Hand-over after the visit to a company that runs human-robot studies for hospitals and museums. It builds and repairs its own equipment, and wants a stationary emotion-expression robot: a humanoid head and bust that people sit in front of. One a year.

- It has 29 driven axes: waist 2, neck 4, eyes 3, lids 6, brows 8, lips 4, jaw 1, lung 1.
- It must see, hear, speak and smell, feel touch on forehead, cheeks and sides of the head, sense warmth, and change the colour of its cheeks.
- Visitors must see it breathe: at least 2 litres in 2.5 s, with no more than 0.05 bar.
- Waist: turn 50° each way, lean 35° forward and 25° back, at 50°/s.
- Neck: turn 50° and tilt 25° each way, at 140°/s.
- Eyes: 500°/s. A lid must close within 0.12 s.
- Upright, it may stand 1,250 mm above the bench. Footprint with hanging cables: 800 x 750 mm. Two people carry it, so 50 kg at most.
- Head: at most 260 mm over the ears, and 300 mm high with the mouth open.
- Visitors press the cheeks with up to 30 N.
- It stands indoors on their wooden bench, which may be drilled for M8 screws from below.
- Their control cabinet gives 48 V at most, and no connector may carry more. Its cables must be impossible to swap. They want a latching stop button to ISO 13850, within a visitor's reach.
- If power fails while it leans over somebody, nothing may drop.
- Their workshop must be able to change any motor with hand tools.
- Parts and outside work: 80,000 euros without the cabinet.

---

**What the brief loads**

I budget 2 kg for the head, 4 kg for the neck (2.5 kg of it above the lower pitch axis), 13 kg for the trunk, 10 kg for the waist link and 14 kg for table and yaw drive: 43 kg. These masses are estimates until the parts are weighed. The worst static case is the trunk leaning 40° forward with the neck pitched a further 30° and the face raised by 20°.

**Keeping the head light enough to move fast**

1. *The twelve brow and lip motors go behind the chest.* In the head they would add 12 x 99 g = 1.2 kg. With its weight taken at the eye axis, the head's lever about the lower pitch axis is 287 mm at the worst lean, so the axis needs 2 x 9.81 x 0.287 + 2.5 x 9.81 x 0.12 x sin 70° = 8.4 N m. With the motors aboard it would need 11.8 N m, more than the drive's rated 11. Instead, 0.3 mm fibre lines run in thin sheaths from spools on the box into the skull. The price is friction: a brow line turns about 830°, and at a coefficient of 0.1 the return spring's 1.7 N becomes 7 N at the spool. The drive is rated 5 N and peaks at 12 N, so it can move the brow but not pull steadily. Holding needs less, because friction then helps. How often a brow may lift has to be worked out from the motor's heating, and the controller must keep to it.

2. *Eyes and lids keep their motors beside them.* Both eyes share one pitch cradle, and all four lids ride on it, so that they follow the gaze. Six motors of 25 g lie on average 43 mm behind its axis: 0.06 N m, against 0.19 rated. Each eye yaws by a wire against a torsion spring, which takes up the play.

**Four neck axes in line**

3. *Order from below: roll, pitch, yaw, pitch.* Two pitch axes 176 mm apart let the head push forward with a level face. Roll and lower pitch cross in a gimbal built round the pitch motor.

4. *Strain-wave units, 100:1, on all neck and waist axes.* A planetary gearbox with 0.5° of backlash would let the eyes wander 2.3 mm, since they sit 265 mm above the roll axis.

| Axis | Needs, N m | Rated / peak |
|---|---|---|
| Waist yaw | inertia only, about 2 kg m² leaning | 22 / 50 |
| Waist pitch | 53 | 85 / 120 |
| Neck roll, 30° | 4.4 | 6 / 15 |
| Lower pitch | 8.4 | 11 / 20 |
| Neck yaw | 1.7 | 5 / 12 |
| Upper pitch | 2.4 | 5 / 11 |

Each unit has a crossed-roller bearing. Waist pitch, neck roll and both neck pitches have a ball bearing on the far side as well. The neck yaw unit carries the head alone, at a tilting moment of about 3 N m.

5. *Padded posts stop every waist and neck axis* just past its range. On the lower pitch, the peak torque presses 20 / 0.031 = 645 N on the post, and its pivot takes that too: about 32 MPa of bending in an 8 mm stainless journal. The post's M4 stud is weaker: pushed 3.75 mm above its plate, it sees about 660 MPa, and an 8.8 stud yields at 640. On the waist pitch, peak torque and weight, less the springs' help, press (120 + 53 - 9.5) / 0.045 = 3,630 N on the post, 7 mm above its cheek: about 810 MPa in its M8 stud. Both studs must be made thicker before release.

**A waist that leans over people**

6. *Waist pitch,* with trunk, neck and head at their levers in the worst lean: 9.81 x (13 x 0.21 + 4 x 0.38 + 2 x 0.59) = 53 N m. A 400 W motor lies between the cheeks, with a power-off brake and a size 32 unit outside the right cheek. Two springs behind the lung give back about 9.5 N m at full lean (2 x 54 N x 88 mm). They relieve the motor but don't balance the trunk.

7. *The spine is a 58 x 55 mm channel of 6061-T6.* At the 120 N m peak the plain channel sees about 10 MPa. Its size comes from what is bolted to it.

8. *The yaw motor stands beside its reducer, with a 2:1 belt.* In line, the 89 mm motor and encoder would reach 199 mm below the table top, which stands only 140 mm above the bench. As drawn, the belt's guard lies 1.3 mm above the bench. The table's sag and the bench's unevenness come off that and have to be worked out; if they use it up, the legs must be longer.

9. *The legs are bolted down.* The pitch drive's peak can shift the foot load by 120 / (43 x 9.81) = 284 mm, and the rear legs stand only 255 mm back. A loose stand could rock.

**Breathing that can be seen**

10. *Two clear cylinders, 121 mm bore and 100 mm stroke,* move 2.3 litres. One cylinder would need a 171 mm bore. Its drive would either stand in line, adding 110 mm of motor and coupling, or push from beside and cock the piston. Between two cylinders it pushes on the middle of a crossbar.

11. *A 10 x 2 ball screw and a 60 W motor give 240 N.* Breathing asks 115 N for 0.05 bar on both pistons, an estimated 60 to 90 N for the rings, and 11 N of weight. At the upper estimate 24 N is left, so ring squeeze is held to 11% and the rods are aluminium.

**One robot a year for 80,000 euros**

12. *No tooling.* A mould or casting pattern can't pay for itself on one robot.
- Frame: milled 6061-T6. The yaw shaft, lid frames and lid arms are 7075-T6 for strength. Plates are designed for two set-ups, plus one for each edge that has holes.
- Flat parts: laser cut; in the thicker ones the small holes are drilled.
- Pins, pivots and spools: turned. Legs, rails and rods: sawn.
- Covers: nylon powder printing, which allows bosses and curved shells without draft. Nose, ears and upper lids are resin; the flat side covers are laser-cut ABS.
- Lung plates: milled acetal. Cylinders: cast acrylic tube, bored and polished.
- Guides: bent spring wire. Springs: coiled.

13. *Repeated parts.* One 35 mm motor type serves lung, roll, neck yaw and upper pitch. Box sides, cheek blocks and neck brackets each fit both sides.

**Bought parts**

Motors with encoders, reducers, bearings, belts and pulleys, ball screw, seals, two pencil cameras, two microphones, speaker, four gas sensors, thermistor, touch films, cheek lamps, stop button and connectors.

**Cables and air**

Ten cables pass a comb on the spine and have loops of slack for the waist. With two from the waist motor they end at eight sockets under the table; a ninth serves the yaw motor, the stop button and the earth. No two sockets have the same shell and key. The cheek lamps need 100 V, so an inverter in the skull makes it from 12 V. Visitors press on these lamps: their insulation must be proved under 30 N, or a clear insulating film laid over them. A 10 mm tube joins the nose to a tee, and 8 mm tubes go on to both cylinders. The red stop button sits on a yellow plate before the table's front edge.

**Order of assembly**

1. Table and legs, then the yaw drive from below; bolt to the bench.
2. Waist base, cheeks, pitch drive, cradle and spine.
3. Lung, built on the bench, then screwed to the spine.
4. Neck, built with the chest plate on it, then lowered on to the trunk.
5. Motor box and shoulder caps.
6. Skull with the eye unit; the nod arm is screwed down before the jaw motor covers its screws.
7. Jaw, face and board.
8. Lines, cables and air tubes, then the head's covers; set the home positions.

**Service**

Motor pulleys and spools sit on shaft flats with set screws, and wave generators are held by end screws, so these motors come out again. So do the two lid tilt motors: each lid frame has a 7 mm hub with an M2 set screw from below. With a bonded shaft, the motor could only be changed together with its lid. Tightened with 0.1 N m, the screw presses about 0.1 / (0.2 x 0.002) = 250 N on the shaft's flat, and its 1 mm point resists 250 x 0.0005 = 0.125 N m; the motor peaks at 0.06. The hub stays 21.4 - 17 = 4.4 mm clear of the eyeball and 1 mm clear of the lid. With the brow plate off, the frame draws forward with its lid, and the motor follows. The forehead and side covers are held by tape that peels off.

**Check against the brief**

- 29 axes: met.
- Height: met, 1,114 mm. Footprint: met, about 700 x 660 mm.
- Mass: 43 kg budgeted; to be tested on a scale.
- Head: met, 230 mm over the ears, 268 mm high with the mouth open.
- Waist: met, 60° each way, 40° forward, 30° back, 60°/s.
- Neck turn and speed: met, 60° and 160°/s.
- Neck tilt: 30° facing forward. Missed while the head is turned or pitched past 15°: the shoulder caps then lie in its sweep, and the controller holds the tilt to 12°. Before release the caps must be reshaped until 25° is free at every turn and pitch that the brief asks for; the roll drive's load with the head turned has to be worked out.
- Eyes: 600°/s rated. Lids: 80° at 900°/s = 0.09 s. Both to be tested with acceleration.
- Breath volume: met, 2.3 litres. Full stroke in 2 s within 0.05 bar: to be tested, since the narrow air passages take part of that pressure.
- Senses, speech and cheek colour: fitted; to be tested.
- 30 N on a cheek: to be tested.
- 48 V at connectors, and cables that can't be swapped: met.
- Stop button: latching and in reach; conformity to be tested with the cabinet.
- Power failure: the waist brake must hold 53 / 100 = 0.53 N m at the motor. Its torque isn't shown; it has to be confirmed, then tried at full lean. Missed for the neck, which has no brakes: its motors are shorted and the head sinks slowly on to its stops. Four brakes would add weight where it costs most. Each neck motor must have a power-off brake before release all the same: two of them ride above the lower pitch axis, which has 11 - 8.4 = 2.6 N m to spare, and their weight and room have to be worked out.
- Motor changes with hand tools: to be tested.
- 80,000 euros: not costed; parts and outside work have to be priced before release. Tool-free processes, repeated parts and catalogue drives serve it.

The three changes required before release are not yet in the model: it still has the shoulder caps that limit the neck's tilt and the thin studs in the stop posts of the lower pitch and the waist pitch, and it has no neck brakes.

design.py (build123d, millimetres) builds the pieces and their assembly, and ends with product, the parts list, where each made piece names the folder of its shop programs. Part 1 of 6:

FILE: design.py
"""An emotion-expression bust with 29 driven axes: waist 2, neck 4, eyes 3, lids 6, brows 8, lips 4, jaw 1, lung 1."""

import math
from collections import defaultdict
from contextlib import contextmanager
from functools import cache
from typing import NamedTuple

from build123d import *


# The robot faces -y. Left and right are as seen from the front. Each piece is built about the origin of its link.
STAND_H = 140
WAIST_Z = 110
LUNG_Y, LUNG_Z = -74, 326
NECK_Z = 588
EYE_Y, EYE_Z = -80, 853

# Stand and waist yaw drive: origin on the table top, on the yaw axis
TABLE_X, TABLE_Y, TABLE_T, TABLE_CHAMFER = (-296, 296), (-300, 290), 9.53, 0.5
TABLE_SEAM_Y, TABLE_SEAM = 143, 0.3
RAIL_X, RAIL_Y, RAIL_SIDE = 278, (-180, 165), 12.7
LEG_D, LEG_SPOTS = 38.1, [(x, y) for x in (-260, 260) for y in (-265, 255)]
YAW_SPIGOT_D, YAW_SPIGOT_TOP = 64, 8
YAW_FLANGE_D, YAW_FLANGE_Z = 135, -18
YAW_SHAFT_D, YAW_SHAFT_TOP = 40, 39
YAW_GEAR_Z, YAW_PLATE_T, YAW_MOTOR_Y, YAW_PULLEY_Z, BELT_TAKE_UP = -104, 6.35, 100, -123.5, 1.5
INPUT_FLANGE_T, INPUT_BOSS_D, INPUT_LENGTH, INPUT_SPACER, INPUT_SHAFT = 6, 30, 18.5, 5, 31.5
GUARD_R, GUARD_WALL, GUARD_BOTTOM, GUARD_LUG, GUARD_LUG_T = (27, 20), 1.5, -138.7, (31, 62), 3
PANEL_X, PANEL_Y, PANEL_LEG, PANEL_T = -242, (-195, 225), 63.5, 6.35
PANEL_Z, SMALL_SHELL, LARGE_SHELL, SHELL_PITCH, SOCKET_BACK, PLUG_END = -46, 20, 25, 1.5, 18, 48
# No two sockets have the same shell and key: the shell's thread, the key's angle, and the contacts
SOCKETS = {
    "Yaw": (SMALL_SHELL, 0, "3 contacts 10 A and 9 of 2 A"),
    "Head": (LARGE_SHELL, 0, "55 contacts 2 A"),
    "Camera": (SMALL_SHELL, 60, "2 coaxial contacts and 4 of 2 A"),
    "Neck": (SMALL_SHELL, 120, "19 contacts 5 A"),
    "Sensor": (LARGE_SHELL, 120, "26 contacts 2 A"),
    "Face": (LARGE_SHELL, 240, "55 contacts 2 A"),
    "Gimbal": (SMALL_SHELL, 180, "19 contacts 5 A"),
    "Lung": (SMALL_SHELL, 240, "8 contacts 5 A"),
    "Waist": (SMALL_SHELL, 300, "4 contacts 20 A and 10 of 2 A"),
}
SOCKET_Y = {name: -170 + 46 * k for k, name in enumerate(SOCKETS)}
STOP_SPOT, STOP_PLATE_HALF, STOP_PLATE_T = (200, -340), 30, 6.35  # the stop button stands before the table's front edge
EARTH_LUG_T, EARTH_LUG_LENGTH = 0.8, 12

# Waist and cradle: origin on the waist pitch axis
BASE_X, BASE_HALF, BASE_BOTTOM, BASE_FLANGE = (-137, 127), 65, -108, -98
BASE_BRIDGE_X, BASE_TOP, TUNNEL_HALF, TUNNEL_TOP, TUNNEL_R = (-74, 76.5), -64, 54, -73, 7.94
LEFT_CHEEK_X, RIGHT_CHEEK_X, FOOT_TOP, FOOT_R = (-137, -126), (77, 87), -86, 4.76
LEFT_FOOT_END, LEFT_CHEEK_R, RIGHT_CHEEK_R = -85, 45, 60
BRIDGE_Y, BRIDGE_Z, BRIDGE_RECESS_HALF, BRIDGE_RECESS_Z = (-8, 32), (60, 82), 45, 76
CHEEK_RELIEF, ARM_BLEND_R = (-57, -48, -12), 6.35  # the crossbar dips into the relief when the trunk bows
ANCHOR_HALF, ANCHOR_TOP, THIMBLE_Z, THIMBLE_D = 32, 94, 88, 10
WAIST_ADAPTER_STEP, WAIST_GEAR_X, WAIST_SPIGOT_D = 97, 104, 90
ARM_X, ARM_HALF, RIGHT_ARM_R, CRADLE_Z, CRADLE_HALF = (140, 155), 38, 53, (105, 116), 28
SPINE_HALF, SPINE_Y, SPINE_TOP, SPINE_WALL, SPINE_WEB = 29, (-30, 25), 388, 10, 6
SPINE_HOLES = [(x, z) for x in (-22, 22) for z in (148, 158)]
SPRING_X, SPRING_Y, SPRING_ROD_Z, SPRING_ROD_D, SPRING_ROD_HALF = 51, 8, 335, 6.35, 61
BALANCE_SPRING = dict(wire=2, outer=19, active_coils=36, free_length=92, fitted_length=108)
WIRE_BUSH_D, BALANCE_TERMINAL_LENGTH, BROW_TERMINAL_LENGTH = 14, 16, 2.5
BELL_D, BELL_H, BELL_BORE, BELL_R = 22, 8, 5.2, 7.5
ROD_BUSH_CLIP, CLIP_PLAY = (21, 26.5, 1.2), 0.1  # DIN 471: groove, outside, thickness
CABLE_D = (7, 3, 3, 5, 5, 5, 7, 5, 5, 5, 7, 4)  # five black and five grey ones from the trunk, and two from the waist motor
COMB_X, COMB_Y, COMB_Z, COMB_PITCH = -22, 80, (163, 177), 9
TEE_X, TEE_Z, TEE_R, TEE_LEG, TEE_LUG = 36, 255, 7.5, 22, 12

# Lung: origin on the ball screw, at the top of the lower plate
LOBE_X, LOBE_R, LUNG_PLATE_T, LUNG_H = 83, 70, 15, 157
TUBE_D, TUBE_WALL, TUBE_SEAT = 127, 3, 3
PISTON_RING, RING_SQUEEZE, RING_GROOVE, PISTON_PLAY = (117, 2), 0.22, 2.7, 0.15  # a thin greased O-ring, squeezed 11%
TIE_D, TIE_SPOTS = 7.938, [(s * x, y) for x, y in ((25, -52), (141, 58)) for s in (-1, 1)]
PISTON_Z, PISTON_T, PISTON_HUB_D, PISTON_HUB_H, PISTON_SOCKET = 75, 8, 23, 21, 13
ROD_D, ROD_BOTTOM, BUSH_D, BUSH_FLANGE_D = 15.875, -147, 22, 30
PORT_THREAD, PORT_PITCH, PORT_RECESS = 9.728, 0.907, 6  # G1/8
ELBOW_TURN, ELBOW_PORT, AIR_TUBE_D, NOSE_TUBE_D = {-1: 125, 1: 10}, (24, 29), 8, 10
ROLL_RELIEF_X, ROLL_RELIEF_Y, ROLL_RELIEF_DEPTH = (45, 80), 54, 6
LUNG_LEAD_Z = 143
STAND_HALF, STAND_Y, SHELF_Z = 19, (24, 44), (66, 72)
FRAME_HALF, FRAME_Y, FRAME_BOTTOM, FRAME_FLANGE_T = 15, (16, 24), -225, 10
SUPPORT_SIDE, SUPPORT_H, SUPPORT_PILOT_D, COUPLING_Z, SCREW_LEAD = 35, 18, 20, (32, 62), 2
JOURNAL_D, SLEEVE_Z, LOCK_NUT_H = 8, (-8, 20), 6.5
CROSSBAR_Z, CROSSBAR_HALF, CROSSBAR_BLOCK, CROSSBAR_TOP = (-168, -156), 12, 26, -141
NUT_D, NUT_FLANGE_T, NUT_BOTTOM, END_BLOCK_TOP = 22, 10, -178, -217

# Chest and neck: origin where the roll and lower pitch axes cross
CHEST_Y, CHEST_STEM, CHEST_HALF, CHEST_STEP = (-62, -52), 13, 109, 72
CHEST_BOTTOM, CHEST_BAR_Z, CHEST_LEDGE, CHEST_NOTCH_R = -84, (17, 46), 32, 14
ROLL_PLATE_Y, ROLL_PLATE_R, POST_Z = (66, 76), 42, (-136, -90)
GIMBAL_REAR_Y, GIMBAL_HALF = (30, 39), 21
GIMBAL_LEFT_X, GIMBAL_RIGHT_X, GIMBAL_FRONT_Z = (-92, -82), (43, 53), (-28, 16)
GIMBAL_LEFT_FRONT, GIMBAL_RIGHT_FRONT = (-42, -36), (-51, -44)
PITCH_GEAR_X, PITCH_PLATE_X, PITCH_DISC_R, PITCH_PLATE_Z, LINK_HALF = 65, (93, 99), 39, (-41, 42), 12
PIVOT_D, PIVOT_LENGTH, PIVOT_COLLAR = 10, 11, (11.5, 1)
NECK_TOP, NECK_FLANGE_T = 130, 5
NOD_Y, NOD_Z = 7, 176
NOD_BASE_X, NOD_BASE_Z, NOD_BASE_HALF, NOD_WALL_X, NOD_ARM_X = -46, (149, 154), 25, (44, 52), (-71, -61)
YAW_RING_T, YAW_HOME_R = 3.04, 44
CAP_X, CAP_TOP, CAP_T, CAP_REAR, CAP_FOOT = (100.5, 126), 73, 14, 85, 10
BOX_HALF, BOX_Y, BOX_T, BEAM_T, BEAM_H = 122, (76, 176), 4.76, 10, 19
BOX_Z, BOX_SHEET, GRILLE_X, PERFORATION_D, PERFORATION_PITCH = (-96, 48), 0.91, 83, 5, 9
SPOOL_D, SPOOL_FLANGE_D, SPOOL_GAP, SPOOL_GROOVE = 24, 28, 3, 10
SPOOL_SPOTS = [(y + 4 * row, -5 - 33 * row) for y in (101, 144) for row in range(3)]
HOLDER_Z, HOLDER_W = (18, 28), 18
SHEATH_D, SHEATH_SEAT_D, SHEATH_SEAT, FERRULE_D, FERRULE_LENGTH, FERRULE_SEAT = 1.8, 2.2, 4, 2.5, 10, 5

# Head: origin on the eye pitch axis, midway between the eyes
EYE_X, EYE_D, EYE_FLAT, EYE_BACK, LENS_D, CAMERA_D = 40, 34, -15.5, 13, 16, 12
SKULL_X, SKULL_REAR_Y, SKULL_REAR_Z, SKULL_DISC_R = (72, 78), (101, 107), (-38, 60), 31
SKULL_PEAK, SKULL_TIE, SKULL_TIE_SIDE, FIN_W, FIN_T, SPRING_BESIDE = (20, 72), (53, 73), 6, 4.5, 1.2, 3.5
FLOOR_Z, INNER_PLATE_X, OUTER_PLATE_X, MIDDLE_PLATE_HALF = (-25, -19), (7, 11), (59, 63), 1.6
YAW_MOTOR_SPOT, UPPER_MOTOR_SPOT, LOWER_MOTOR_SPOT, PITCH_MOTOR_SPOT = 32, (47.5, 7.3), (48.2, -9), (49.6, 55)  # the centres suit the stock belts
SMALL_BELT_TAKE_UP = 0.3
EYE_DRUM_D, EYE_DRUM_Z, EYE_SPRING_R = 10, (-29, -25.3), 5
TILT_X, TILT_Z, CARRIER_X, CARRIER_HALF = 17, 7, (11.5, 22.5), 5
LID_WALL, LID_FRAME_Y, LID_ARM_X, LID_HUB_D = 1, (-12, -10.5), (69.5, 71.9), 7
UPPER_LID_ARC, UPPER_LID_SWEEP = [(11, 17.5), (37, 26.5), (66, 14.9)], (28, 112)
LOWER_LID_ARC, LOWER_LID_SWEEP, LOWER_LID_AXIS = [(14, 20.5), (40, 28), (69.5, 18.5)], (4, 50), (6, -9)
LOWER_LID_RIB, LOWER_LID_RIB_SWEEP = 4.5, (6, 18)
LOWER_LID_REACH = [(9, 26.5), (25, 30.8), (40, 33), (50, 30.2), (60, 23.8), (71, 21.8)]
PITCH_PULLEY_X = 78.5
FACE_Y, FACE_T, HEAD_HALF, SEAM_Y, BACK_Y = -18, 2.5, 92, 13, 110
BROW_BOTTOM, EAVE_Z, CROWN_Z = 12, (72, 65), (121, 110)
ARCH_CENTRE, ARCH_R = (41, -6), 36.5  # clears the upper lid's sweep at full tilt
# The forehead in plan: height, half width, front, corner radius
FOREHEAD = [(65, 92, -18, 18), (73, 91, -17, 18), (83, 83, -14.5, 18), (93, 73, -11, 18), (103, 60, -6, 16), (111, 46, -0.5, 12), (117, 30, 5, 7), (121, 10, 10, 2.9)]
VENT_CENTRE, VENT_PITCH, VENT_D = (-16, 96), 4, 1.6
BROW_POINTS, BROW_TOP_HOLE, BROW_LOW_HOLES = (6, 30, 54, 70), 62, (32, 39, 39, 32)
BROW_D, BROW_MID, BROW_CREST, BROW_R, BROW_HALF = 10, 38, 57.5, 80, 35
BROW_WIRE_Y, WIRE_HOLE_D, GUIDE_D, GUIDE_BEND, CLIP_HALF = -19, 1.2, 0.5, 0.75, 1.5
EYELET_D, EYELET_BORE, GUIDE_BEYOND, GUIDE_SEAT_D = 2.5, 1.2, 2.6, 0.7  # the guide's legs have seats of their own beyond the wire's eyelets
BROW_SPRING = dict(wire=0.35, outer=4, active_coils=72, free_length=33, fitted_length=56)  # 0.6 N with the brow down, 1.7 N with it up
CHEEK_Y, CHEEK_FLAT, CHEEK_CORNER, CHEEK_Z, DIP_CENTRE, DIP_R = -19, 50, (89, 9), (-76, -23), (39, 11), 40.5
PAD_W, PAD_BOTTOM, BLUSH, BLUSH_Z = 35, -71, (32, 24), -56
CHEEK_BLOCK_Z, CHEEK_BLOCK_REAR = (-62, -30), 32
NOSE_Z, NOSE_TIP_Y, NOSE_ROOT_Y, NOSE_HALF, AIRWAY_Z = (-54, 6), -44, -27, (20.5, 8), -43
CHAMBER_HALF, CHAMBER_Y, CHAMBER_Z, BARB_Z, GAS_SENSOR_D, GAS_SENSOR_Y, GAS_SENSOR_Z = 15, (-13, 13), (-66, -34), -52, 9, 5.7, -55
NOSTRIL_D, AIRWAY_D, BARB_BORE, GASKET_T, GASKET_GAP, GASKET_STOP_D = 6, 8, 6.5, 2, 1.4, 4.2
WALL_X, WALL_BOTTOM, SIDE_COVER_T = (87.5, 90.5), -77, 1.5
TOUCH_SIDE, TOUCH_SPOTS, TOUCH_T, TOUCH_BOSS_D = 43, [(39, 32), (39, -40)], 1, 26  # the outline of a 38.1 mm film
INVERTER_SIZE, INVERTER_Z = (26, 18, 10), -22
EAR_ROOT_Y, EAR_ANGLE, EAR_W, EAR_T, EAR_Z, MIC_SPOT = 59, 56, 40, 7, (-47, 21), (72, -29)
REAR_TRAY_HALF, REAR_TRAY_Y, REAR_COVER_Z, COVER_T = 55, 135, (-55, 49), 2
BOARD_SIZE, BOARD_T, BOARD_Z, BOARD_GAP, BOARD_HOLES = (84, 48), 1.6, 19, 4, [(x, y) for x in (-38, 38) for y in (-20, 20)]
BOARD_PLUGS = {"gas": (6.5, -18), "thermistor": (16.5, -18), "forehead": (17, -18), "touch": (28.2, -18), "cheek": (12.3, -4), "microphone": (37, -9), "harness": (14, 12)}
JUNCTION_SIZE, JUNCTION_Z, LEAD_WINDOW = (40, 12, 18), -20, ((29, 50), (-31, -9))
HEAD_COMB_Z, HEAD_COMB_SLOTS = (-38, -29), {0: (0, 116), 1: (-44, 119), 2: (44, 119), 5: (-12, 127)}  # cable: place
JAW_Y, JAW_Z, JAW_OPEN, JAW_ARM_X, JAW_ARM_T = 92, -47, 6.5, 78.5, 4.76
CHIN_Y, CHIN_HALF, CHIN_Z, CHIN_CORNER, CHIN_T, CHIN_SEAM = -20, 31, (-129, -77.5), (37, -89), 2, 0.6
CHIN_SCREW_ROOM = (1.5, (50, 97), -63.5)  # in the side walls: depth, from and to, top
SPEAKER_D, SPEAKER_Y, SPEAKER_Z = 28, 0, -105
LIP_HALF, LIP_R, LIP_END_R, LIP_WIRE = 34, 4.3, 2.2, 0.6
UPPER_LIP_Z, UPPER_LIP_BOW, LOWER_LIP_Z, LOWER_LIP_BOW = -70, -9.5, -79, 6
LIP_ROOT, LIP_RANGES = 3, {"upper": (-14, 22), "lower": (-17, 14)}  # the ends of the lips go down and up by these angles
LIP_HOLE_X, UPPER_LIP_HOLE_Z, LOWER_LIP_HOLE_Z = 46, -64, -85

# Fits: the play comes off the shaft
PRESS, TIGHT, SLIP, BOND, LEAD_IN = 0.02, 0.03, 0.03, 0.02, 0.4  # TIGHT: a press that carries torque; BOND: the gap for retaining compound
SHEET_EDGE_BREAK = 0.2  # on both faces of the motor box's lid and grilles
PILOT_DEPTH, DOWEL_PROUD = 2.2, 3  # of the recess for a reducer's or motor's spigot; how far a dowel stands out of its plate
PITCH = {1.6: 0.35, 2: 0.4, 2.5: 0.45, 3: 0.5, 4: 0.7, 5: 0.8, 6: 1, 8: 1.25}
CLEARANCE = {1.6: 1.8, 2: 2.4, 2.2: 2.6, 2.5: 2.9, 2.9: 3.3, 3: 3.4, 4: 4.5, 5: 5.5, 6: 6.6, 8: 9}
CAP_HEAD = {1.6: (3, 1.5), 2: (3.8, 1.5), 2.5: (4.5, 2), 3: (5.5, 2.5), 4: (7, 3), 5: (8.5, 4), 6: (10, 5), 8: (13, 6)}  # ISO 4762: head, key
PAN_HEAD = {2.2: (4.2, 1.8), 2.5: (5, 2.1), 2.9: (5.6, 2.4), 3: (5.6, 2.4), 4: (8, 3.1)}  # ISO 7045 and 7049: head, height
COUNTERBORE = {1.6: 3.3, 2: 4.2, 2.5: 5.1, 2.9: 6.2, 3: 6.2, 4: 7.8, 5: 9.5, 6: 11}
BEARINGS = {682: (2, 5, 1.5, 2.9), 683: (3, 7, 3, 4.3), 684: (4, 9, 4, 5.6), 686: (6, 13, 5, 8.2), 688: (8, 16, 5, 10.6), 6002: (15, 32, 9, 20.4), 6801: (12, 21, 5, 14.6), 6808: (40, 52, 7, 44)}  # bore, outside, width, inner ring

X, Y, Z = Vector(1, 0, 0), Vector(0, 1, 0), Vector(0, 0, 1)
SIDES = {"Left": -1, "Right": 1}
ADD, CUT, KEEP = Mode.ADD, Mode.SUBTRACT, Mode.INTERSECT
UNDER, OVER = (Align.CENTER, Align.CENTER, Align.MAX), (Align.CENTER, Align.CENTER, Align.MIN)


def facing(point, way, across=None):
    """The place whose z points along way."""
    return Plane(origin=point, z_dir=way, x_dir=across or (Y if abs(Vector(way).X) > 0.9 else X if abs(Vector(way).X) < 1e-6 else Z)).location


def circle_of(count, radius, first=0):
    return [(radius * math.cos(a), radius * math.sin(a)) for a in (math.radians(first + 360 * k / count) for k in range(count))]


def both(half):
    return (-half, half)


def middle(span):
    return (span[0] + span[1]) / 2


TABLE = Pos(0, 0, STAND_H)
WAIST = TABLE * Pos(0, 0, WAIST_Z)
LUNG = TABLE * Pos(0, LUNG_Y, LUNG_Z)
NECK = TABLE * Pos(0, 0, NECK_Z)
HEAD = TABLE * Pos(0, EYE_Y, EYE_Z)
JAW = HEAD * Pos(0, JAW_Y, JAW_Z) * Rot(JAW_OPEN, 0, 0) * Pos(0, -JAW_Y, -JAW_Z)
HEAD_AXIS = (NOD_Y - EYE_Y, NECK_Z + NOD_Z - EYE_Z)
FACET_ANGLE = math.degrees(math.atan2(CHEEK_CORNER[1] - CHEEK_Y, CHEEK_CORNER[0] - CHEEK_FLAT))
FACET = Pos(CHEEK_FLAT, CHEEK_Y, 0) * Plane.XZ.rotated((0, 0, FACET_ANGLE)).location  # x runs along the right cheek, z out of it
EAR_FACE = Pos(HEAD_HALF + 1, EAR_ROOT_Y, 0) * Plane.XZ.rotated((0, 0, EAR_ANGLE)).location
FOREHEAD_PAD = Pos(14, -9.4, 86) * Rot(71, 0, 0)
THERMISTOR_Y, BLUSH_X = -1, PAD_W / 2 + 1.7


class Screws(NamedTuple):
    """A set of like screws. Each seat is the point under the head and the way that the head faces."""

    d: float
    length: float
    seats: tuple
    kind: str = "Screw"

    def moved(self, place):
        return self._replace(seats=tuple(((place * Pos(p)).position, (place * Pos(w)).position - place.position) for p, w in self.seats))

    def on(self, side):
        """The same set on the right (1) or, mirrored, on the left (-1)."""
        return self._replace(seats=tuple((Vector(side * p.X, p.Y, p.Z), Vector(side * w.X, w.Y, w.Z)) for p, w in self.seats))

    def paired(self):
        return self._replace(seats=self.on(-1).seats + self.seats)

    def places(self):
        return [facing(p, w) for p, w in self.seats]

    def name(self):
        return f"{self.kind} {'' if self.kind == 'Tapping screw' else 'M'}{self.d:g}x{self.length:g}"


def screws(d, length, way, level, spots, kind="Screw"):
    """Screws whose heads face along an axis and bear at that level; spots give the other two coordinates."""
    axis = [abs(c) for c in way].index(1)
    return Screws(d, length, tuple((Vector(*spot[:axis], level, *spot[axis:]), way) for spot in spots), kind)


class Motor(NamedTuple):
    """Catalogue sizes. The mounting face is z = 0 and the shaft points up."""

    d: float
    length: float
    shaft_d: float
    shaft_length: float
    pilot_d: float = 0
    thread: float = 0
    holes: tuple = ()
    end_thread: float = 0  # in the end of the shaft

    def screws(self, length, grip):
        return screws(self.thread, length, Z, grip, self.holes)


class Reducer(NamedTuple):
    """Catalogue sizes of a strain wave unit. The input face is z = 0 and the output flange looks up."""

    d: float
    body: float
    bearing_d: float
    length: float
    output_d: float
    output_t: float
    cup_d: float
    pilot_d: float
    bore: float
    mount: Screws
    output: Screws
    tip: float = 0  # where the motor's shaft ends

    def centre_hole(self):
        return self.bore + 6

    def end_screw(self):
        """Draws the wave generator against the end of the motor's shaft; a key reaches it through the output flange."""
        d, length, web = (5, 12, 3) if self.bore > 6 else (3, 8, 2)
        return screws(d, length, Z, self.tip + web, [(0, 0)])


WAIST_YAW_MOTOR = Motor(40, 71, 6, 26, 15, 3, circle_of(4, 13, 45))
WAIST_PITCH_MOTOR = Motor(76, 99, 14, 42, 40, 5, circle_of(4, 30, 45), 5)
BRAKE_LENGTH, WAIST_ENCODER_LENGTH, ENCODER_LENGTH = 35, 39, 18
DC_MOTOR = Motor(35, 62, 6, 17, 15, 2.5, circle_of(4, 13), 3)
AC_MOTOR = Motor(38, 85, 6, 29, 15, 2.5, circle_of(4, 13), 3)
FACE_MOTOR = Motor(22, 62, 4, 18, 10, 2, circle_of(2, 8.5))
EYE_PITCH_MOTOR = Motor(20, 52, 4, 14, 9, 2, circle_of(3, 7.5))
EYE_ENCODER = EYE_PITCH_MOTOR._replace(length=22)
JAW_MOTOR = Motor(16, 45, 3, 11.5, 0, 2, circle_of(2, 5.5))
EYE_MOTOR = Motor(13, 36, 3, 10, 0, 1.6, circle_of(2, 5))
TILT_MOTOR = Motor(8, 28, 2, 7)

GEAR_25 = Reducer(107, 24, 86, 46, 68, 12, 64, 70, 12, screws(4, 45, -Z, -INPUT_FLANGE_T - YAW_PLATE_T, circle_of(8, 48.5, 22.5)), screws(5, 16, Z, 54, circle_of(6, 27)))
GEAR_32 = Reducer(138, 30, 112, 37, 88, 12, 76, 80, 14, screws(5, 40, -Z, RIGHT_CHEEK_X[0] - WAIST_GEAR_X, circle_of(8, 52, 22.5)), screws(6, 16, Z, 44.5, circle_of(8, 34)), RIGHT_CHEEK_X[0] + WAIST_PITCH_MOTOR.shaft_length - WAIST_GEAR_X)
GEAR_17 = Reducer(79, 21, 68, 28, 60, 8, 46, 50, 6, screws(4, 30, -Z, GIMBAL_RIGHT_X[0] - PITCH_GEAR_X, circle_of(4, 35, 45)), screws(3, 8, Z, 30.8, circle_of(6, 25)), GIMBAL_RIGHT_X[0] + AC_MOTOR.shaft_length - PITCH_GEAR_X)
GEAR_14 = Reducer(70, 7, 54, 15, 44, 5, 38, 44, 6, screws(3, 20, Z, 7 + YAW_RING_T, [(x, y) for x in both(30.5) for y in both(7)]), screws(3, 8, Z, 19, circle_of(4, 16, 45), "Countersunk screw"), DC_MOTOR.shaft_length - NECK_FLANGE_T)
GEAR_11 = Reducer(58, 14.7, 0, 21, 58, 6, 32, 36, 6, screws(3, 16, -Z, NOD_WALL_X[0] - NOD_WALL_X[1], circle_of(4, 25, 45)), screws(3, 8, Z, 23.3, circle_of(8, 25, 22.5)), NOD_WALL_X[0] + DC_MOTOR.shaft_length - NOD_WALL_X[1])


class Pulley(NamedTuple):
    teeth: int
    pitch: float
    width: float
    bore: float
    hub: float = 0
    flanged: bool = True
    screw: tuple = ()  # thread and length

    def set_screw(self):
        """Sunk below the teeth; it bears on the shaft's flat."""
        d, length = self.screw
        return screws(d, length, X, 0.4 * self.bore + length, [(0, self.width / 2)], "Set screw")

    def radius(self):
        return round(self.teeth * self.pitch / math.tau - self.pitch / 8, 2)


# One pulley of each pair guides the belt; the other is plain, so that the belt slides on and off
YAW_PINION, YAW_WHEEL = Pulley(20, 3, 12, 6, flanged=False, screw=(3, 6)), Pulley(40, 3, 12, 12, screw=(3, 10))
PITCH_WHEEL, UPPER_LID_WHEEL, LOWER_LID_WHEEL = Pulley(30, 2, 7.5, 4), Pulley(16, 2, 4.8, 3, 1.3), Pulley(20, 2, 5.8, LID_HUB_D)
PITCH_PULLEY, LID_PULLEY = PITCH_WHEEL._replace(flanged=False, screw=(2, 6)), UPPER_LID_WHEEL._replace(width=5.8, hub=0, flanged=False, screw=(2, 3))
LID_PULLEY_GAP = BEARINGS[683][2] + UPPER_LID_WHEEL.hub  # from a lid motor's face to its pulley

# Where the drives lie in their links
YAW_GEAR_AT = Pos(0, 0, YAW_GEAR_Z)
YAW_MOTOR_AT = facing((0, YAW_MOTOR_Y, YAW_GEAR_Z - INPUT_FLANGE_T), -Z)
WAIST_MOTOR_AT = facing((RIGHT_CHEEK_X[0], 0, 0), X)
WAIST_GEAR_AT = facing((WAIST_GEAR_X, 0, 0), X)
LUNG_MOTOR_AT = facing((0, 0, SHELF_Z[1]), -Z, -X)
ROLL_MOTOR_AT = facing((0, ROLL_PLATE_Y[1], 0), -Y)
ROLL_GEAR_AT = facing((0, ROLL_PLATE_Y[0], 0), -Y)
PITCH_MOTOR_AT = facing((GIMBAL_RIGHT_X[0], 0, 0), X)
PITCH_GEAR_AT = facing((PITCH_GEAR_X, 0, 0), X)
TURN_MOTOR_AT = Pos(0, 0, NECK_TOP)
TURN_GEAR_AT = Pos(0, 0, NECK_TOP + NECK_FLANGE_T)
NOD_MOTOR_AT = facing((NOD_WALL_X[0], NOD_Y, NOD_Z), X, Z)
NOD_GEAR_AT = facing((NOD_WALL_X[1], NOD_Y, NOD_Z), X)
EYE_PITCH_AT = facing((SKULL_X[0], *PITCH_MOTOR_SPOT), X)
JAW_MOTOR_AT = facing((-SKULL_X[0], JAW_Y, JAW_Z), -X)
EYE_YAW_AT = facing((EYE_X, YAW_MOTOR_SPOT, FLOOR_Z[1]), -Z)
UPPER_MOTOR_AT = facing((INNER_PLATE_X[1], *UPPER_MOTOR_SPOT), -X)
LOWER_MOTOR_AT = facing((OUTER_PLATE_X[0], *LOWER_MOTOR_SPOT), X)
BOARD_AT = facing((0, SKULL_REAR_Y[1] + BOARD_GAP, BOARD_Z), Y, -X)
HEAD_JUNCTION_AT = facing((0, SKULL_REAR_Y[1], JUNCTION_Z), Y, -X)
INVERTER_AT = facing((0, SKULL_REAR_Y[0], INVERTER_Z), -Y)
BOX_JUNCTION_AT = facing((0, BOX_Y[1] - BEAM_T, BOX_Z[0] + BEAM_H / 2), -Y)
TEE_AT = facing((TEE_X, SPINE_Y[1] + TEE_R, TEE_Z), -Y)

# Metal screws go in with medium thread locker.
# Screws of the stand
LEG_SCREWS = screws(8, 25, Z, 0, LEG_SPOTS, "Countersunk screw")
RAIL_SCREWS = screws(4, 16, Z, 0, [(RAIL_X, y) for y in (-166, TABLE_SEAM_Y - 10, TABLE_SEAM_Y + 10)], "Countersunk screw")
BENCH_SCREW = screws(8, 16, -Z, -STAND_H, [(0, 0)])  # comes up through the bench into each leg
YAW_HOUSING_SCREWS = screws(6, 16, -Z, YAW_FLANGE_Z, circle_of(6, 60.5))
YAW_MOTOR_SCREWS = WAIST_YAW_MOTOR.screws(12, YAW_PLATE_T)
GUARD_SCREWS = screws(3, 8, -Z, YAW_MOTOR_AT.position.Z - YAW_PLATE_T - GUARD_LUG_T, [GUARD_LUG]).paired()
PANEL_SCREWS = screws(5, 12, -Z, -TABLE_T - PANEL_T, [(PANEL_X + 45, y) for y in (PANEL_Y[0] + 55, middle(PANEL_Y), PANEL_Y[1] - 55)])
STOP_PLATE_SCREWS = screws(5, 12, -Z, -TABLE_T - STOP_PLATE_T, [(STOP_SPOT[0] + x, TABLE_Y[0] + 18) for x in both(18)])
EARTH_AT = facing((PANEL_X + PANEL_T, middle((SOCKET_Y["Yaw"], SOCKET_Y["Head"])), PANEL_Z - 18), X)
EARTH_SCREW = screws(4, 6, Z, EARTH_LUG_T, [(0, 0)], "Pan screw").moved(EARTH_AT)
# Screws of the waist
BASE_SCREWS = screws(6, 20, Z, BASE_TOP + 2, circle_of(4, 12.5, 45))
LEFT_FOOT_SCREWS = screws(6, 20, Z, FOOT_TOP, [(x, y) for x in (-113, -95) for y in both(50)], "Countersunk screw")
RIGHT_FOOT_SCREWS = screws(6, 20, Z, FOOT_TOP, [(x, y) for x in (100, 117) for y in both(50)], "Countersunk screw")
BRIDGE_SPOTS = [(y, middle(BRIDGE_Z)) for y in (BRIDGE_Y[0] + 10, BRIDGE_Y[1] - 10)]
LEFT_BRIDGE_SCREWS = screws(5, 16, -X, LEFT_CHEEK_X[0] + 5.5, BRIDGE_SPOTS)
RIGHT_BRIDGE_SCREWS = screws(5, 16, X, RIGHT_CHEEK_X[1] - 5.5, BRIDGE_SPOTS)
ANCHOR_SCREWS = screws(4, 20, Z, ANCHOR_TOP - 6, [(x, SPRING_Y) for x in both(14)])
THIMBLE_SCREWS = screws(5, 30, X, SPRING_X + 3, [(SPRING_Y, THIMBLE_Z)]).paired()
WAIST_MOTOR_SCREWS = WAIST_PITCH_MOTOR.screws(12, 2.8)
CRADLE_SCREWS = screws(5, 16, Z, CRADLE_Z[1] - 5.5, [(middle(ARM_X), y) for y in (-27, -9, 9, 27)])
SPINE_SCREWS = screws(6, 16, -Z, CRADLE_Z[0] + 6.5, [(x, y) for x in both(20) for y in (-19, 14)])
STAND_SCREWS = screws(5, 16, Y, SPINE_Y[0] + SPINE_WEB, [(x, z) for x in both(10) for z in (245, 315)])
TEE_SCREW = screws(4, 16, -Z, 0, [(-TEE_LUG, 0)]).moved(TEE_AT)
COMB_SCREWS = screws(4, 12, Y, SPINE_Y[1] + 5, [(SPINE_WALL / 2 - SPINE_HALF, middle(COMB_Z) + z) for z in both(12)])
# Screws of the lung
SUPPORT_SCREWS = screws(4, 35, Z, SUPPORT_H - 4.5, [(x, y) for x in both(12.5) for y in both(11)])
STAND_FOOT_SCREWS = screws(4, 20, -Z, 4.5 - LUNG_PLATE_T, [(x, middle(STAND_Y)) for x in both(11)])
LOWER_TIE_SCREWS = screws(4, 20, -Z, 4.5 - LUNG_PLATE_T, TIE_SPOTS)
UPPER_TIE_SCREWS = screws(4, 20, Z, LUNG_H + LUNG_PLATE_T - 4.5, TIE_SPOTS)
# Home sensors look through a plate at an edge of the next link: the sensor's place, and the plate's thickness
HOME_THREAD, HOME_LENGTH, NOD_HOME_R = 5, 10, 13
HOME_SENSORS = {
    "waist yaw": (facing((-100, BASE_HALF, -TABLE_T), -Z), TABLE_T),
    "waist pitch": (facing((LEFT_CHEEK_X[1], 22, 50), X), LEFT_CHEEK_X[1] - LEFT_CHEEK_X[0]),
    "lung": (facing((-13.5, FRAME_Y[1], -100), Y), FRAME_Y[1] - FRAME_Y[0]),
    "neck roll": (facing((-9, GIMBAL_LEFT_FRONT[1], -16), Y), GIMBAL_LEFT_FRONT[1] - GIMBAL_RIGHT_FRONT[0]),
    "lower neck pitch": (facing((GIMBAL_LEFT_X[1], -16, -13), X), GIMBAL_LEFT_X[1] - GIMBAL_LEFT_X[0]),
    "neck yaw": (facing((0, YAW_HOME_R, NOD_BASE_Z[1]), Z), NOD_BASE_Z[1] - NOD_BASE_Z[0]),
    "upper neck pitch": (facing((NOD_ARM_X[1], NOD_Y, NOD_Z + NOD_HOME_R), X), NOD_ARM_X[1] - NOD_ARM_X[0]),
}
# A padded post on one link meets the next about 2 degrees beyond each end of the controller's range
RANGES = {"waist yaw": (-60, 60), "waist pitch": (-30, 40), "neck roll": (-30, 30), "lower neck pitch": (-30, 30), "neck yaw": (-60, 60), "upper neck pitch": (-20, 20)}
OVERRUN, POST_SIZES = 1.5, {8: (16, 11, 9), 4: (8, 6.5, 4.5)}  # by thread: diameter, height, stud
POST_R = {"waist yaw": 52, "waist pitch": 45, "neck roll": 31.7, "lower neck pitch": 31, "neck yaw": 33, "upper neck pitch": 22}
STOP_POSTS = {
    joint: screws(d, POST_SIZES[d][2], way, level, [spot], "Stop post")
    for joint, d, way, level, spot in (
        ("waist yaw", 8, Z, 0, (0, POST_R["waist yaw"])),  # on the table, between the walls of the base's tunnel
        ("waist pitch", 8, -X, LEFT_CHEEK_X[0], (0, POST_R["waist pitch"])),  # on the left cheek, in a track in the arm
        ("neck roll", 4, Y, CHEST_Y[1], (0, -POST_R["neck roll"])),  # behind the chest plate, under the gimbal's front
        ("lower neck pitch", 4, X, -PITCH_PLATE_X[0], (0, POST_R["lower neck pitch"])),  # on the left pitch plate, in a track in the gimbal
        ("neck yaw", 4, -Z, NOD_BASE_Z[0], (0, POST_R["neck yaw"])),  # under the nod bracket, between the ends of the stop ring
        ("upper neck pitch", 4, -X, NOD_ARM_X[0], (NOD_Y, NOD_Z + POST_R["upper neck pitch"])),  # on the nod arm, in a track in the skull
    )
}
SPRING_ROD_SCREWS = [screws(4, 8, Z * side, side * SPRING_ROD_HALF, [(0, 0)], "Pan screw") for side in (-1, 1)]  # their heads keep the springs' hooks on
END_BLOCK_SCREWS = screws(4, 12, -Y, FRAME_Y[0] - 4, [(x, END_BLOCK_TOP + 1) for x in both(19)])
NUT_SCREWS = screws(4, 20, Z, CROSSBAR_Z[1] + NUT_FLANGE_T, [(x, y) for x in both(17) for y in both(7)])
ROD_SCREWS = screws(6, 25, -Z, CROSSBAR_Z[0] + 6.5, [(LOBE_X, 0)])
PISTON_SCREWS = screws(6, 20, Z, PISTON_Z + PISTON_HUB_H, [(LOBE_X, 0)])
LUNG_MOTOR_SCREWS = DC_MOTOR.screws(10, SHELF_Z[1] - SHELF_Z[0])
# Screws of the chest and neck
FOOT_SCREWS = screws(4, 30, Z, CHEST_BOTTOM, [(x, LUNG_Y + 36) for x in both(11)])
CHEST_SCREWS = screws(3, 12, -Y, CHEST_Y[0] + 3.2, [(x, z) for x in both(7) for z in (-76.5, -66.5)])
POST_SCREWS = screws(5, 55, Y, ROLL_PLATE_Y[1] - 5.5, [(x, z) for x in both(23.5) for z in (-126, -100)])
ROLL_MOTOR_SCREWS = DC_MOTOR.screws(10, 5.2)
ROLL_MOUNT_SCREWS = screws(4, 12, -Z, -5.5, circle_of(4, 35, 45))
ROLL_OUTPUT_SCREWS = screws(3, 10, Z, GEAR_17.length + 4.8, circle_of(6, 25))
PITCH_MOTOR_SCREWS = AC_MOTOR.screws(10, 5.2)
GIMBAL_RIGHT_SCREWS = screws(3, 16, X, GIMBAL_RIGHT_X[1] - 3.2, [(middle(GIMBAL_REAR_Y), z) for z in both(10)])
GIMBAL_LEFT_SCREWS = screws(3, 16, Y, GIMBAL_REAR_Y[1], [(middle(GIMBAL_LEFT_X), z) for z in both(10)])
FRONT_LEFT_SCREWS = screws(3, 10, -Y, GIMBAL_LEFT_FRONT[0] + 3, [(middle(GIMBAL_LEFT_X), z) for z in (10, -8, -23)])
FRONT_RIGHT_SCREWS = screws(3, 10, -Y, GIMBAL_RIGHT_FRONT[0] + 3.2, [(middle(GIMBAL_RIGHT_X), z) for z in (10, -8, -23)])
# Two dowels locate each corner of the gimbal; their seats lie in the joint, and face the plate that they slip into
RIGHT_DOWELS = screws(3, 8, X, GIMBAL_RIGHT_X[0], [(middle(GIMBAL_REAR_Y), z) for z in both(16.5)], "Dowel")
LEFT_DOWELS = screws(3, 8, -Y, GIMBAL_REAR_Y[0], [(middle(GIMBAL_LEFT_X), z) for z in both(16.5)], "Dowel")
FRONT_LEFT_DOWELS = screws(3, 8, -Y, GIMBAL_LEFT_FRONT[1], [(middle(GIMBAL_LEFT_X), z) for z in (1, -15.5)], "Dowel")
FRONT_RIGHT_DOWELS = screws(3, 8, -Y, GIMBAL_RIGHT_FRONT[1], [(middle(GIMBAL_RIGHT_X), z) for z in (1, -15.5)], "Dowel")
STEP_BAR_SCREWS = screws(3, 12, -Z, PITCH_PLATE_Z[0] - 6, [(middle(PITCH_PLATE_X), y) for y in both(6)])
BRACKET_SCREWS = screws(3, 12, Z, PITCH_PLATE_Z[1] + 5, [(middle(PITCH_PLATE_X), y) for y in both(6)])
TURN_MOTOR_SCREWS = DC_MOTOR.screws(8, NECK_FLANGE_T - PILOT_DEPTH)
NOD_MOTOR_SCREWS = DC_MOTOR.screws(8, 3.3)
NOD_ARM_SCREWS = screws(3, 10, Z, NOD_BASE_Z[1] + 5, [(NOD_BASE_X + 5, NOD_Y + y) for y in both(5.5)])
CAP_FRONT_SCREWS = screws(2.9, 25, -Z, CHEST_BAR_Z[0], [(90, middle(CHEST_Y))], "Tapping screw")
CAP_REAR_SCREWS = screws(2.9, 16, Y, BOX_Y[0] + BEAM_T, [(105, BOX_Z[1] - 4)], "Tapping screw")
BEAM_LEVELS = (BOX_Z[0] + BEAM_H / 2, BOX_Z[1] - BEAM_H / 2)
BEAM_SCREWS = screws(4, 16, Y, BOX_Y[0] + BEAM_T - 1, [(x, z - 3) for x in both(11) for z in BEAM_LEVELS])
BEAM_SPOTS = [(y, z) for y in (BOX_Y[0] + BEAM_T / 2, BOX_Y[1] - BEAM_T / 2) for z in BEAM_LEVELS]
BOX_SIDE_SCREWS = screws(4, 12, X, BOX_HALF + BOX_T, BEAM_SPOTS)
GRILLE_SCREWS = screws(3, 6, -Y, BOX_Y[0] - BOX_SHEET, [(GRILLE_X, z) for z in (BOX_Z[0] + BEAM_H - 5, BOX_Z[1] - BEAM_H + 5)])
BOX_LID_SCREWS = screws(3, 6, Z, BOX_Z[1] + BOX_SHEET, [(60, y) for y in (BOX_Y[0] + BEAM_T / 2, BOX_Y[1] - BEAM_T / 2)])
HOLDER_SCREWS = screws(3, 12, -X, BOX_HALF, [(y, middle(HOLDER_Z)) for y in (98, 140)])
FACE_MOTOR_SCREWS = FACE_MOTOR.screws(8, BOX_T)
SPOOL_SCREW = screws(3, 10, X, FACE_MOTOR.shaft_d / 2 - 0.4 + 10, [(0, 4)], "Set screw")
JUNCTION_SCREWS = screws(2.5, 8, Z, 2.5, [(x, 0) for x in both(23.5)])
# Screws of the head
SKULL_REAR_SCREWS = screws(3, 12, X, SKULL_X[1], [(middle(SKULL_REAR_Y), z) for z in (-18, 22, 45)])
SKULL_TIE_SCREWS = screws(2.5, 12, X, SKULL_X[1], [SKULL_TIE])
EYE_PITCH_SCREWS = EYE_PITCH_MOTOR.screws(8, 3.8)
JAW_MOTOR_SCREWS = JAW_MOTOR.screws(8, 3.8)
EYE_MOTOR_SCREWS = EYE_MOTOR.screws(5, 2.3)
INNER_PLATE_SCREWS = screws(2, 8, -Z, FLOOR_Z[0] + 2.2, [(middle(INNER_PLATE_X), y) for y in (3, 12)])
OUTER_PLATE_SCREWS = screws(2, 8, -Z, FLOOR_Z[0] + 2.2, [(middle(OUTER_PLATE_X), y) for y in (13, 24)])
MIDDLE_PLATE_SCREWS = screws(1.6, 8, -Z, FLOOR_Z[0] + 2.2, [(0, y) for y in (3, 12)])
EYE_SPOOL_SCREW = screws(2, 3, X, 0.4 * EYE_MOTOR.shaft_d + 3, [(0, middle(EYE_DRUM_Z))], "Set screw")
TILT_SCREW = screws(2, 3, Z, TILT_Z + TILT_MOTOR.d / 2 + 3, [(TILT_X, 0)], "Set screw")
LID_FRAME_SCREW = screws(2, 3, -Z, TILT_Z - 0.4 * TILT_MOTOR.shaft_d - 3, [(TILT_X, middle((LID_FRAME_Y[0], -CARRIER_HALF - 1)))], "Set screw")
EYEBALL_SCREW = screws(2, 10, X, 0.4 * BEARINGS[683][0] + 10, [(EYE_FLAT + 4, 0)], "Set screw")
CAMERA_SCREW = screws(2, 6, Y, CAMERA_D / 2 + 6, [(0, 5 - EYE_BACK)], "Set screw")
CHEEK_BLOCK_SCREWS = screws(3, 10, X, SKULL_X[1] + 5, [(24, middle(CHEEK_BLOCK_Z) + z) for z in both(8)])
CHEEK_SCREWS = screws(2.5, 6, Z, 0, [(39.5, middle(CHEEK_BLOCK_Z) + z) for z in both(10)], "Pan screw").moved(FACET)
BROW_PLATE_SCREWS = screws(3, 10, X, SKULL_X[1] + 5, [(20, 54), (20, 63)])
WALL_SCREWS = screws(3, 10, X, SKULL_X[1] + 5, [(36, -4), (90, -8), (85, 50)])
NOSE_SCREWS = screws(2.2, 9.5, Y, CHEEK_Y + FACE_T, [(x, -50) for x in both(12)], "Tapping screw")
CHAMBER_SCREWS = screws(2.2, 6.5, Z, CHAMBER_Z[1] + 1.5, [(x, 0) for x in both(CHAMBER_HALF - 3)], "Tapping screw")
EAR_SCREWS = screws(2.2, 6.5, -X, WALL_X[1], [(72, 8), (71, -40)], "Tapping screw")
CROWN_SCREWS = screws(3, 8, Y, SKULL_REAR_Y[1] + COVER_T, [(x, 55) for x in both(55)], "Pan screw")
REAR_COVER_SCREWS = screws(3, 8, Y, SKULL_REAR_Y[1] + COVER_T, [(x, z) for x in both(63) for z in (-30, 34)], "Pan screw")
BOARD_SCREWS = screws(2.5, 10, Z, BOARD_T, BOARD_HOLES).moved(BOARD_AT)
HEAD_COMB_SCREWS = screws(2.5, 8, Y, SKULL_REAR_Y[1] + 3.5, [(x, middle(HEAD_COMB_Z)) for x in both(24)])
CHIN_SCREWS = screws(2.5, 6, X, JAW_ARM_X + JAW_ARM_T + CHIN_T, [(56, -68), (88, -68)], "Pan screw")
JAW_ARM_SCREW = screws(2.5, 5, Y, JAW_Y + JAW_MOTOR.shaft_d / 2 - 0.3 + 5, [(JAW_ARM_X + JAW_ARM_T / 2, JAW_Z)], "Set screw")


# Sketches and features


def outline(*corners):
    """A polygon; a third number rounds that corner."""
    with BuildSketch() as sketch:
        Polygon(*[c[:2] for c in (corners if sum(a[0] * b[1] - b[0] * a[1] for a, b in zip(corners, corners[1:] + corners[:1])) > 0 else corners[::-1])], align=None)
        for u, v, radius in (c for c in corners if len(c) == 3):
            fillet(sketch.vertices().sort_by_distance((u, v, 0))[0], radius)
    return sketch.sketch


def symmetric(*corners):
    """The polygon whose right half has these corners."""
    return outline(*corners, *[(-c[0], *c[1:]) for c in corners[::-1]])


def wrap(*circles):
    """The outline that a string takes anticlockwise round circles (u, v, radius); radius 0 is a corner, under 0 a hollow."""
    runs = []
    for (u0, v0, r0), (u1, v1, r1) in zip(circles, circles[1:] + circles[:1]):
        turn = math.atan2(v1 - v0, u1 - u0) - math.acos((r0 - r1) / math.hypot(u1 - u0, v1 - v0))
        out = Vector(math.cos(turn), math.sin(turn))
        runs.append((Vector(u0, v0) + out * r0, Vector(u1, v1) + out * r1))
    with BuildSketch() as sketch:
        with BuildLine():
            for (start, end), (following, _) in zip(runs, runs[1:] + runs[:1]):
                Line(start, end)
                if (following - end).length > 1e-6:
                    TangentArc(end, following, tangent=end - start)
        make_face()
    return sketch.sketch


def disc(centre, d):
    with BuildSketch() as sketch:
        with Locations(centre):
            Circle(d / 2)
    return sketch.sketch


def window(u, v, radius):
    return outline(*[(a, b, radius) for a, b in ((u[0], v[0]), (u[1], v[0]), (u[1], v[1]), (u[0], v[1]))])


def sector(inner, outer, start, end):
    with BuildSketch() as sketch:
        with BuildLine():
            arcs = [CenterArc((0, 0), radius, start, end - start) for radius in (inner, outer)]
            for t in (0, 1):
                Line(arcs[0] @ t, arcs[1] @ t)
        make_face()
    return sketch.sketch


def arc_slot(centre, radius, angles, width):
    """A slot about that centre, between two angles from upright toward +u."""
    with BuildSketch() as sketch:
        with BuildLine():
            CenterArc(centre, radius, 90 - angles[1], angles[1] - angles[0])
            offset(amount=width / 2)
        make_face()
    return sketch.sketch


def stop_track(joint, centre=(0, 0)):
    """The way of a joint's stop post, as seen from the link that it meets."""
    low, high = RANGES[joint]
    return arc_slot(centre, POST_R[joint], (low - OVERRUN, high + OVERRUN), POST_SIZES[STOP_POSTS[joint].d][0] + 0.6)


def slot(centre, d, travel, angle=90):
    """A hole drawn out at that angle from u, by travel each way."""
    with BuildSketch() as sketch:
        with Locations(centre):
            SlotCenterToCenter(2 * travel, d, rotation=angle)
    return sketch.sketch


def slab(sketch, axis, span, mode=ADD):
    """Extrudes a sketch, drawn in the other two coordinates, over a span of that axis."""
    plane = Plane.YZ.offset(span[0]) if axis == X else Plane.XZ.offset(-span[0]) if axis == Y else Plane.XY.offset(span[0])
    extrude(plane * sketch, span[1] - span[0], dir=axis, mode=mode)


def block(x, y, z, mode=ADD):
    with Locations((middle(x), middle(y), middle(z))):
        Box(abs(x[1] - x[0]), abs(y[1] - y[0]), abs(z[1] - z[0]), mode=mode)


def half_section(corners):
    """Corners (radius, z) of a turned piece; a third number chamfers that corner."""
    points = []
    for before, corner, after in zip(corners[-1:] + corners[:-1], corners, corners[1:] + corners[:1]):
        here = Vector(*corner[:2])
        points += [here + (Vector(*near[:2]) - here).normalized() * corner[2] for near in (before, after)] if len(corner) == 3 else [here]
    return Plane.XZ * outline(*[(p.X, p.Y) for p in points])


def turned(*corners, place=Location(), mode=ADD):
    revolve(place * half_section(corners), Axis(place), mode=mode)


def bore(mouth, way, d, depth, lead=LEAD_IN):
    """A seat with its lead-in; way points out of the mouth."""
    turned((0, 0), (d / 2 + lead, 0), *([(d / 2, -lead)] if lead else []), (d / 2, -depth), (0, -depth), place=facing(mouth, way), mode=CUT)


def clearance(fixing, sunk=0):
    """Clearance holes, counterbored for the heads as far as sunk above the seat."""
    with Locations(*fixing.places()):
        Cylinder(CLEARANCE[fixing.d] / 2, fixing.length, align=UNDER, mode=CUT)
        if fixing.kind == "Countersunk screw":
            Cone(0, 1.12 * fixing.d, 1.12 * fixing.d, align=UNDER, mode=CUT)
        if sunk:
            Cylinder(COUNTERBORE[fixing.d] / 2, sunk, align=OVER, mode=CUT)

def tapped(fixing, through=0):
    """Threads to two pitches past the tips and their tap drills, or further by through; pilot holes for tapping screws."""
    with Locations(*fixing.places()):
        if fixing.kind == "Tapping screw":
            Cylinder(0.4 * fixing.d, fixing.length + 1, align=UNDER, mode=CUT)
            return
        pitch = PITCH[fixing.d]
        Cylinder(fixing.d / 2, fixing.length + (through or 2 * pitch), align=UNDER, mode=CUT)
        if not through:
            Cylinder(round(fixing.d - pitch, 2 if fixing.d < 3 else 1) / 2, fixing.length + 4 * pitch, align=UNDER, mode=CUT)


def dowel_holes(dowels, pressed):
    """Blind reamed holes: for the half that is pressed in, or for the half that slips."""
    d, depth = (dowels.d - PRESS, dowels.length - DOWEL_PROUD) if pressed else (dowels.d + PRESS, DOWEL_PROUD + 0.3)
    for point, way in dowels.seats:
        bore(point, way if pressed else -way, d, depth, 0.3)
        bore(point, way if pressed else -way, dowels.d - 0.15, depth + 0.6, 0)


def set_screw_hole(fixing, beyond):
    """Threads from the shaft's axis out through the hub."""
    with Locations(*[place * Pos(0, 0, -fixing.length - 1) for place in fixing.places()]):
        Cylinder(fixing.d / 2, fixing.length + 1 + beyond, align=OVER, mode=CUT)


def motor_seat(motor, fixing, place, wall, sunk=0):
    """The pilot bore and the screw holes for a motor, in a wall of that thickness."""
    bore(place.position, -Axis(place).direction, motor.pilot_d or motor.shaft_d + 1.8, wall, 0.3 if motor.pilot_d else 0)
    clearance(fixing.moved(place), sunk)


def motor_slots(motor, fixing, place, wall):
    """A motor's seat drawn out along its belt, which runs to the eye axis: the motor slides to tension the belt"""
    (face, y, z), way = place.position, Axis(place).direction
    angle, back = math.degrees(math.atan2(z, y)), face + wall * way.X
    bore(place.position, -way, motor.shaft_d + 4 * SMALL_BELT_TAKE_UP, wall, 0)
    if motor.pilot_d:
        slab(slot((y, z), motor.pilot_d + 0.1, SMALL_BELT_TAKE_UP, angle), X, sorted((face, face + PILOT_DEPTH * way.X)), CUT)
    for seat, _ in fixing.moved(place).seats:
        for d, level in ((CLEARANCE[fixing.d], face), (COUNTERBORE[fixing.d], seat.X)):
            slab(slot((seat.Y, seat.Z), d, SMALL_BELT_TAKE_UP, angle), X, sorted((level, back)), CUT)


def seat_d(size):
    outside = BEARINGS[size][1]
    return outside - (PRESS if outside > 25 else PRESS / 2)


def bearing_seat(size, mouth, way, wall):
    """An N7 seat whose shoulder touches the outer ring only."""
    _, outside, width, inner = BEARINGS[size]
    bore(mouth, way, seat_d(size), width, 0.3)
    bore(mouth, way, round((outside + inner) / 2, 1), wall, 0)


def flat_shaft(d, span, flat_from, mode=ADD):
    """A shaft along z with a flat on its +x side, a tenth of its diameter deep."""
    with BuildPart(mode=Mode.PRIVATE) as shaft:
        slab(disc((0, 0), d), Z, span)
        flat(d, (flat_from, span[1]))
    add(shaft.part, mode=mode)


def flat(d, span):
    """Cuts the flat that drives a hub, a tenth of the shaft's diameter deep, on its +x side."""
    block((0.4 * d, d), both(d), span, CUT)


def mirrored(piece):
    with BuildPart() as other:
        add(piece)
        mirror(about=Plane.YZ, mode=Mode.REPLACE)
    return other.part


def between(link, other):
    """Takes what is given about the origin of one link to the origin of the other."""
    return other.inverse() * link


# Bought parts


@cache
def make_screw(kind, d, length):
    tip = 0.12 * d
    shank = [(0, -length), (d / 2, -length, tip)]
    with BuildPart() as screw:
        if kind == "Screw":
            head, key = CAP_HEAD[d]
            turned(*shank, (d / 2, 0), (head / 2, 0), (head / 2, d, 0.1 * d), (0, d))
            socket = (0.45 * d, d)
        elif kind == "Countersunk screw":
            turned(*shank, (d / 2, -0.62 * d), (1.12 * d, 0), (0, 0))
            key, socket = {3: 2, 4: 2.5, 6: 4, 8: 5}[d], (-0.44 * d, 0)
        elif kind == "Set screw":
            turned(*shank, (d / 2, 0), (0, 0))
            key, socket = {2: 0.9, 2.5: 1.3, 3: 1.5}[d], (-0.5 * d, 0)
        else:
            head, height = PAN_HEAD[d]
            point = [(0, -length), (0.2, -length), (d / 2, 0.8 * d - length)] if kind == "Tapping screw" else shank
            turned(*point, (d / 2, 0), (head / 2, 0), (head / 2, 0.45 * height), (0.3 * head, height), (0, height))
            for a, b in ((0.25, 0.06), (0.06, 0.25)):
                block(both(a * head), both(b * head), (0.4 * height, height), CUT)
            return screw.part
        slab(outline(*circle_of(6, key / math.sqrt(3))), Z, socket, CUT)
    return screw.part


@cache
def make_bearing_ring(size, outer):
    inside, outside, width, inner = BEARINGS[size]
    with BuildPart() as ring:
        if outer:
            turned((inner / 2 + 0.05, 0.3), (0.25 * inner / 2 + 0.75 * outside / 2, 0.3), (0.25 * inner / 2 + 0.75 * outside / 2, 0), (outside / 2, 0), (outside / 2, width), (0.25 * inner / 2 + 0.75 * outside / 2, width), (0.25 * inner / 2 + 0.75 * outside / 2, width - 0.3), (inner / 2 + 0.05, width - 0.3))
        else:
            turned((inside / 2, 0), (inner / 2, 0), (inner / 2, width), (inside / 2, width))
    return ring.part


def make_o_ring(inside, cord):
    with BuildPart() as ring:
        Torus((inside + cord) / 2, cord / 2)
    return ring.part


def make_dowel(dowels):
    with BuildPart() as pin:
        turned((0, 0), (dowels.d / 2, 0, 0.3), (dowels.d / 2, dowels.length, 0.3), (0, dowels.length))
    return pin.part


def make_stop_post(thread):
    """A steel stud with a urethane sleeve."""
    d, height, stud = POST_SIZES[thread]
    with BuildPart() as post:
        turned((0, -stud), (thread / 2, -stud, 0.12 * thread), (thread / 2, 0), (d / 2, 0), (d / 2, height, 0.4), (0, height))
        slab(outline(*circle_of(6, CAP_HEAD[thread][1] / math.sqrt(3))), Z, (height - 0.55 * thread, height), CUT)
    return post.part


def make_circlip():
    """Its lugs look along +y."""
    groove, outside, thickness = ROD_BUSH_CLIP
    with BuildPart() as clip:
        with BuildSketch():
            Circle(outside / 2)
            with Locations(*[(x, outside / 2 - 0.5) for x in both(3.2)]):
                Circle(2.1)
                Circle(1, mode=CUT)
            Circle(groove / 2, mode=CUT)
            Rectangle(2, outside, align=(Align.CENTER, Align.MIN), mode=CUT)
        extrude(amount=thickness)
    return clip.part


def make_earth_lug():
    """Its barrel points along +x."""
    with BuildPart() as lug:
        slab(wrap((0, 0, 4), (EARTH_LUG_LENGTH - 3, 0, 1.8)), Z, (0, EARTH_LUG_T))
        slab(disc((0, 1.8), 3.4), X, (EARTH_LUG_LENGTH - 6, EARTH_LUG_LENGTH))
        slab(disc((0, 0), 4.3), Z, (0, EARTH_LUG_T), CUT)
    return lug.part


def thread_depth(motor):
    return 2.5 * motor.thread


def make_motor(motor, encoder=False):
    """The case, with its pilot and tapped face, and a clip-on encoder at the rear."""
    r = motor.d / 2
    with BuildPart() as case:
        turned((0, -motor.length), (r, -motor.length, 0.03 * r), (r, 0, 0.03 * r), (0, 0))
        if motor.pilot_d:
            turned((0, 0), (motor.pilot_d / 2 - SLIP / 2, 0), (motor.pilot_d / 2 - SLIP / 2, 2, 0.3), (0, 2))
        if encoder:
            slab(disc((0, 0), 0.75 * motor.d), Z, (-motor.length - 2, -motor.length))
            slab(wrap((0, 0, 15), (-10, -20, 2), (10, -20, 2)), Z, (-motor.length - ENCODER_LENGTH, -motor.length - 2))
        slab(disc((0, 0), motor.shaft_d + 0.1), Z, (-0.4 * motor.length - 0.1, 2), CUT)
        for spot in motor.holes:
            slab(disc(spot, motor.thread), Z, (-thread_depth(motor), 0), CUT)
    return case.part


def make_motor_shaft(motor):
    with BuildPart() as shaft:
        flat_shaft(motor.shaft_d, (-0.4 * motor.length, motor.shaft_length), min(2.5, 0.1 * motor.shaft_length))
        if motor.end_thread:
            bore((0, 0, motor.shaft_length), Z, motor.end_thread, 2.5 * motor.end_thread, 0)
    return shaft.part


def make_waist_brake():
    """The bright band of the waist motor, with the seats for its six round plugs."""
    r, top = WAIST_PITCH_MOTOR.d / 2, -WAIST_PITCH_MOTOR.length
    with BuildPart() as band:
        slab(disc((0, 0), 2 * r), Z, (top - BRAKE_LENGTH, top))
        for place in brake_plug_places():
            bore(place.position, Axis(place).direction, 19, 4, 0)
    return band.part


def brake_plug_places():
    return [Rot(0, 0, 10 + 60 * k) * facing((WAIST_PITCH_MOTOR.d / 2, 0, -WAIST_PITCH_MOTOR.length - 12), X) for k in range(6)]


def make_brake_plug():
    with BuildPart() as plug:
        turned((0, -4), (9.5, -4), (9.5, 0, 1), (0, 0))
    return plug.part


def make_waist_encoder():
    r, top = WAIST_PITCH_MOTOR.d / 2, -WAIST_PITCH_MOTOR.length - BRAKE_LENGTH
    with BuildPart() as cap:
        turned((0, top - WAIST_ENCODER_LENGTH), (r - 1, top - WAIST_ENCODER_LENGTH, 3), (r - 1, top), (0, top))
        with Locations((0, 0, top - 6)), PolarLocations(r, 16):
            Box(7, 7, WAIST_ENCODER_LENGTH, align=UNDER, mode=CUT)
    return cap.part
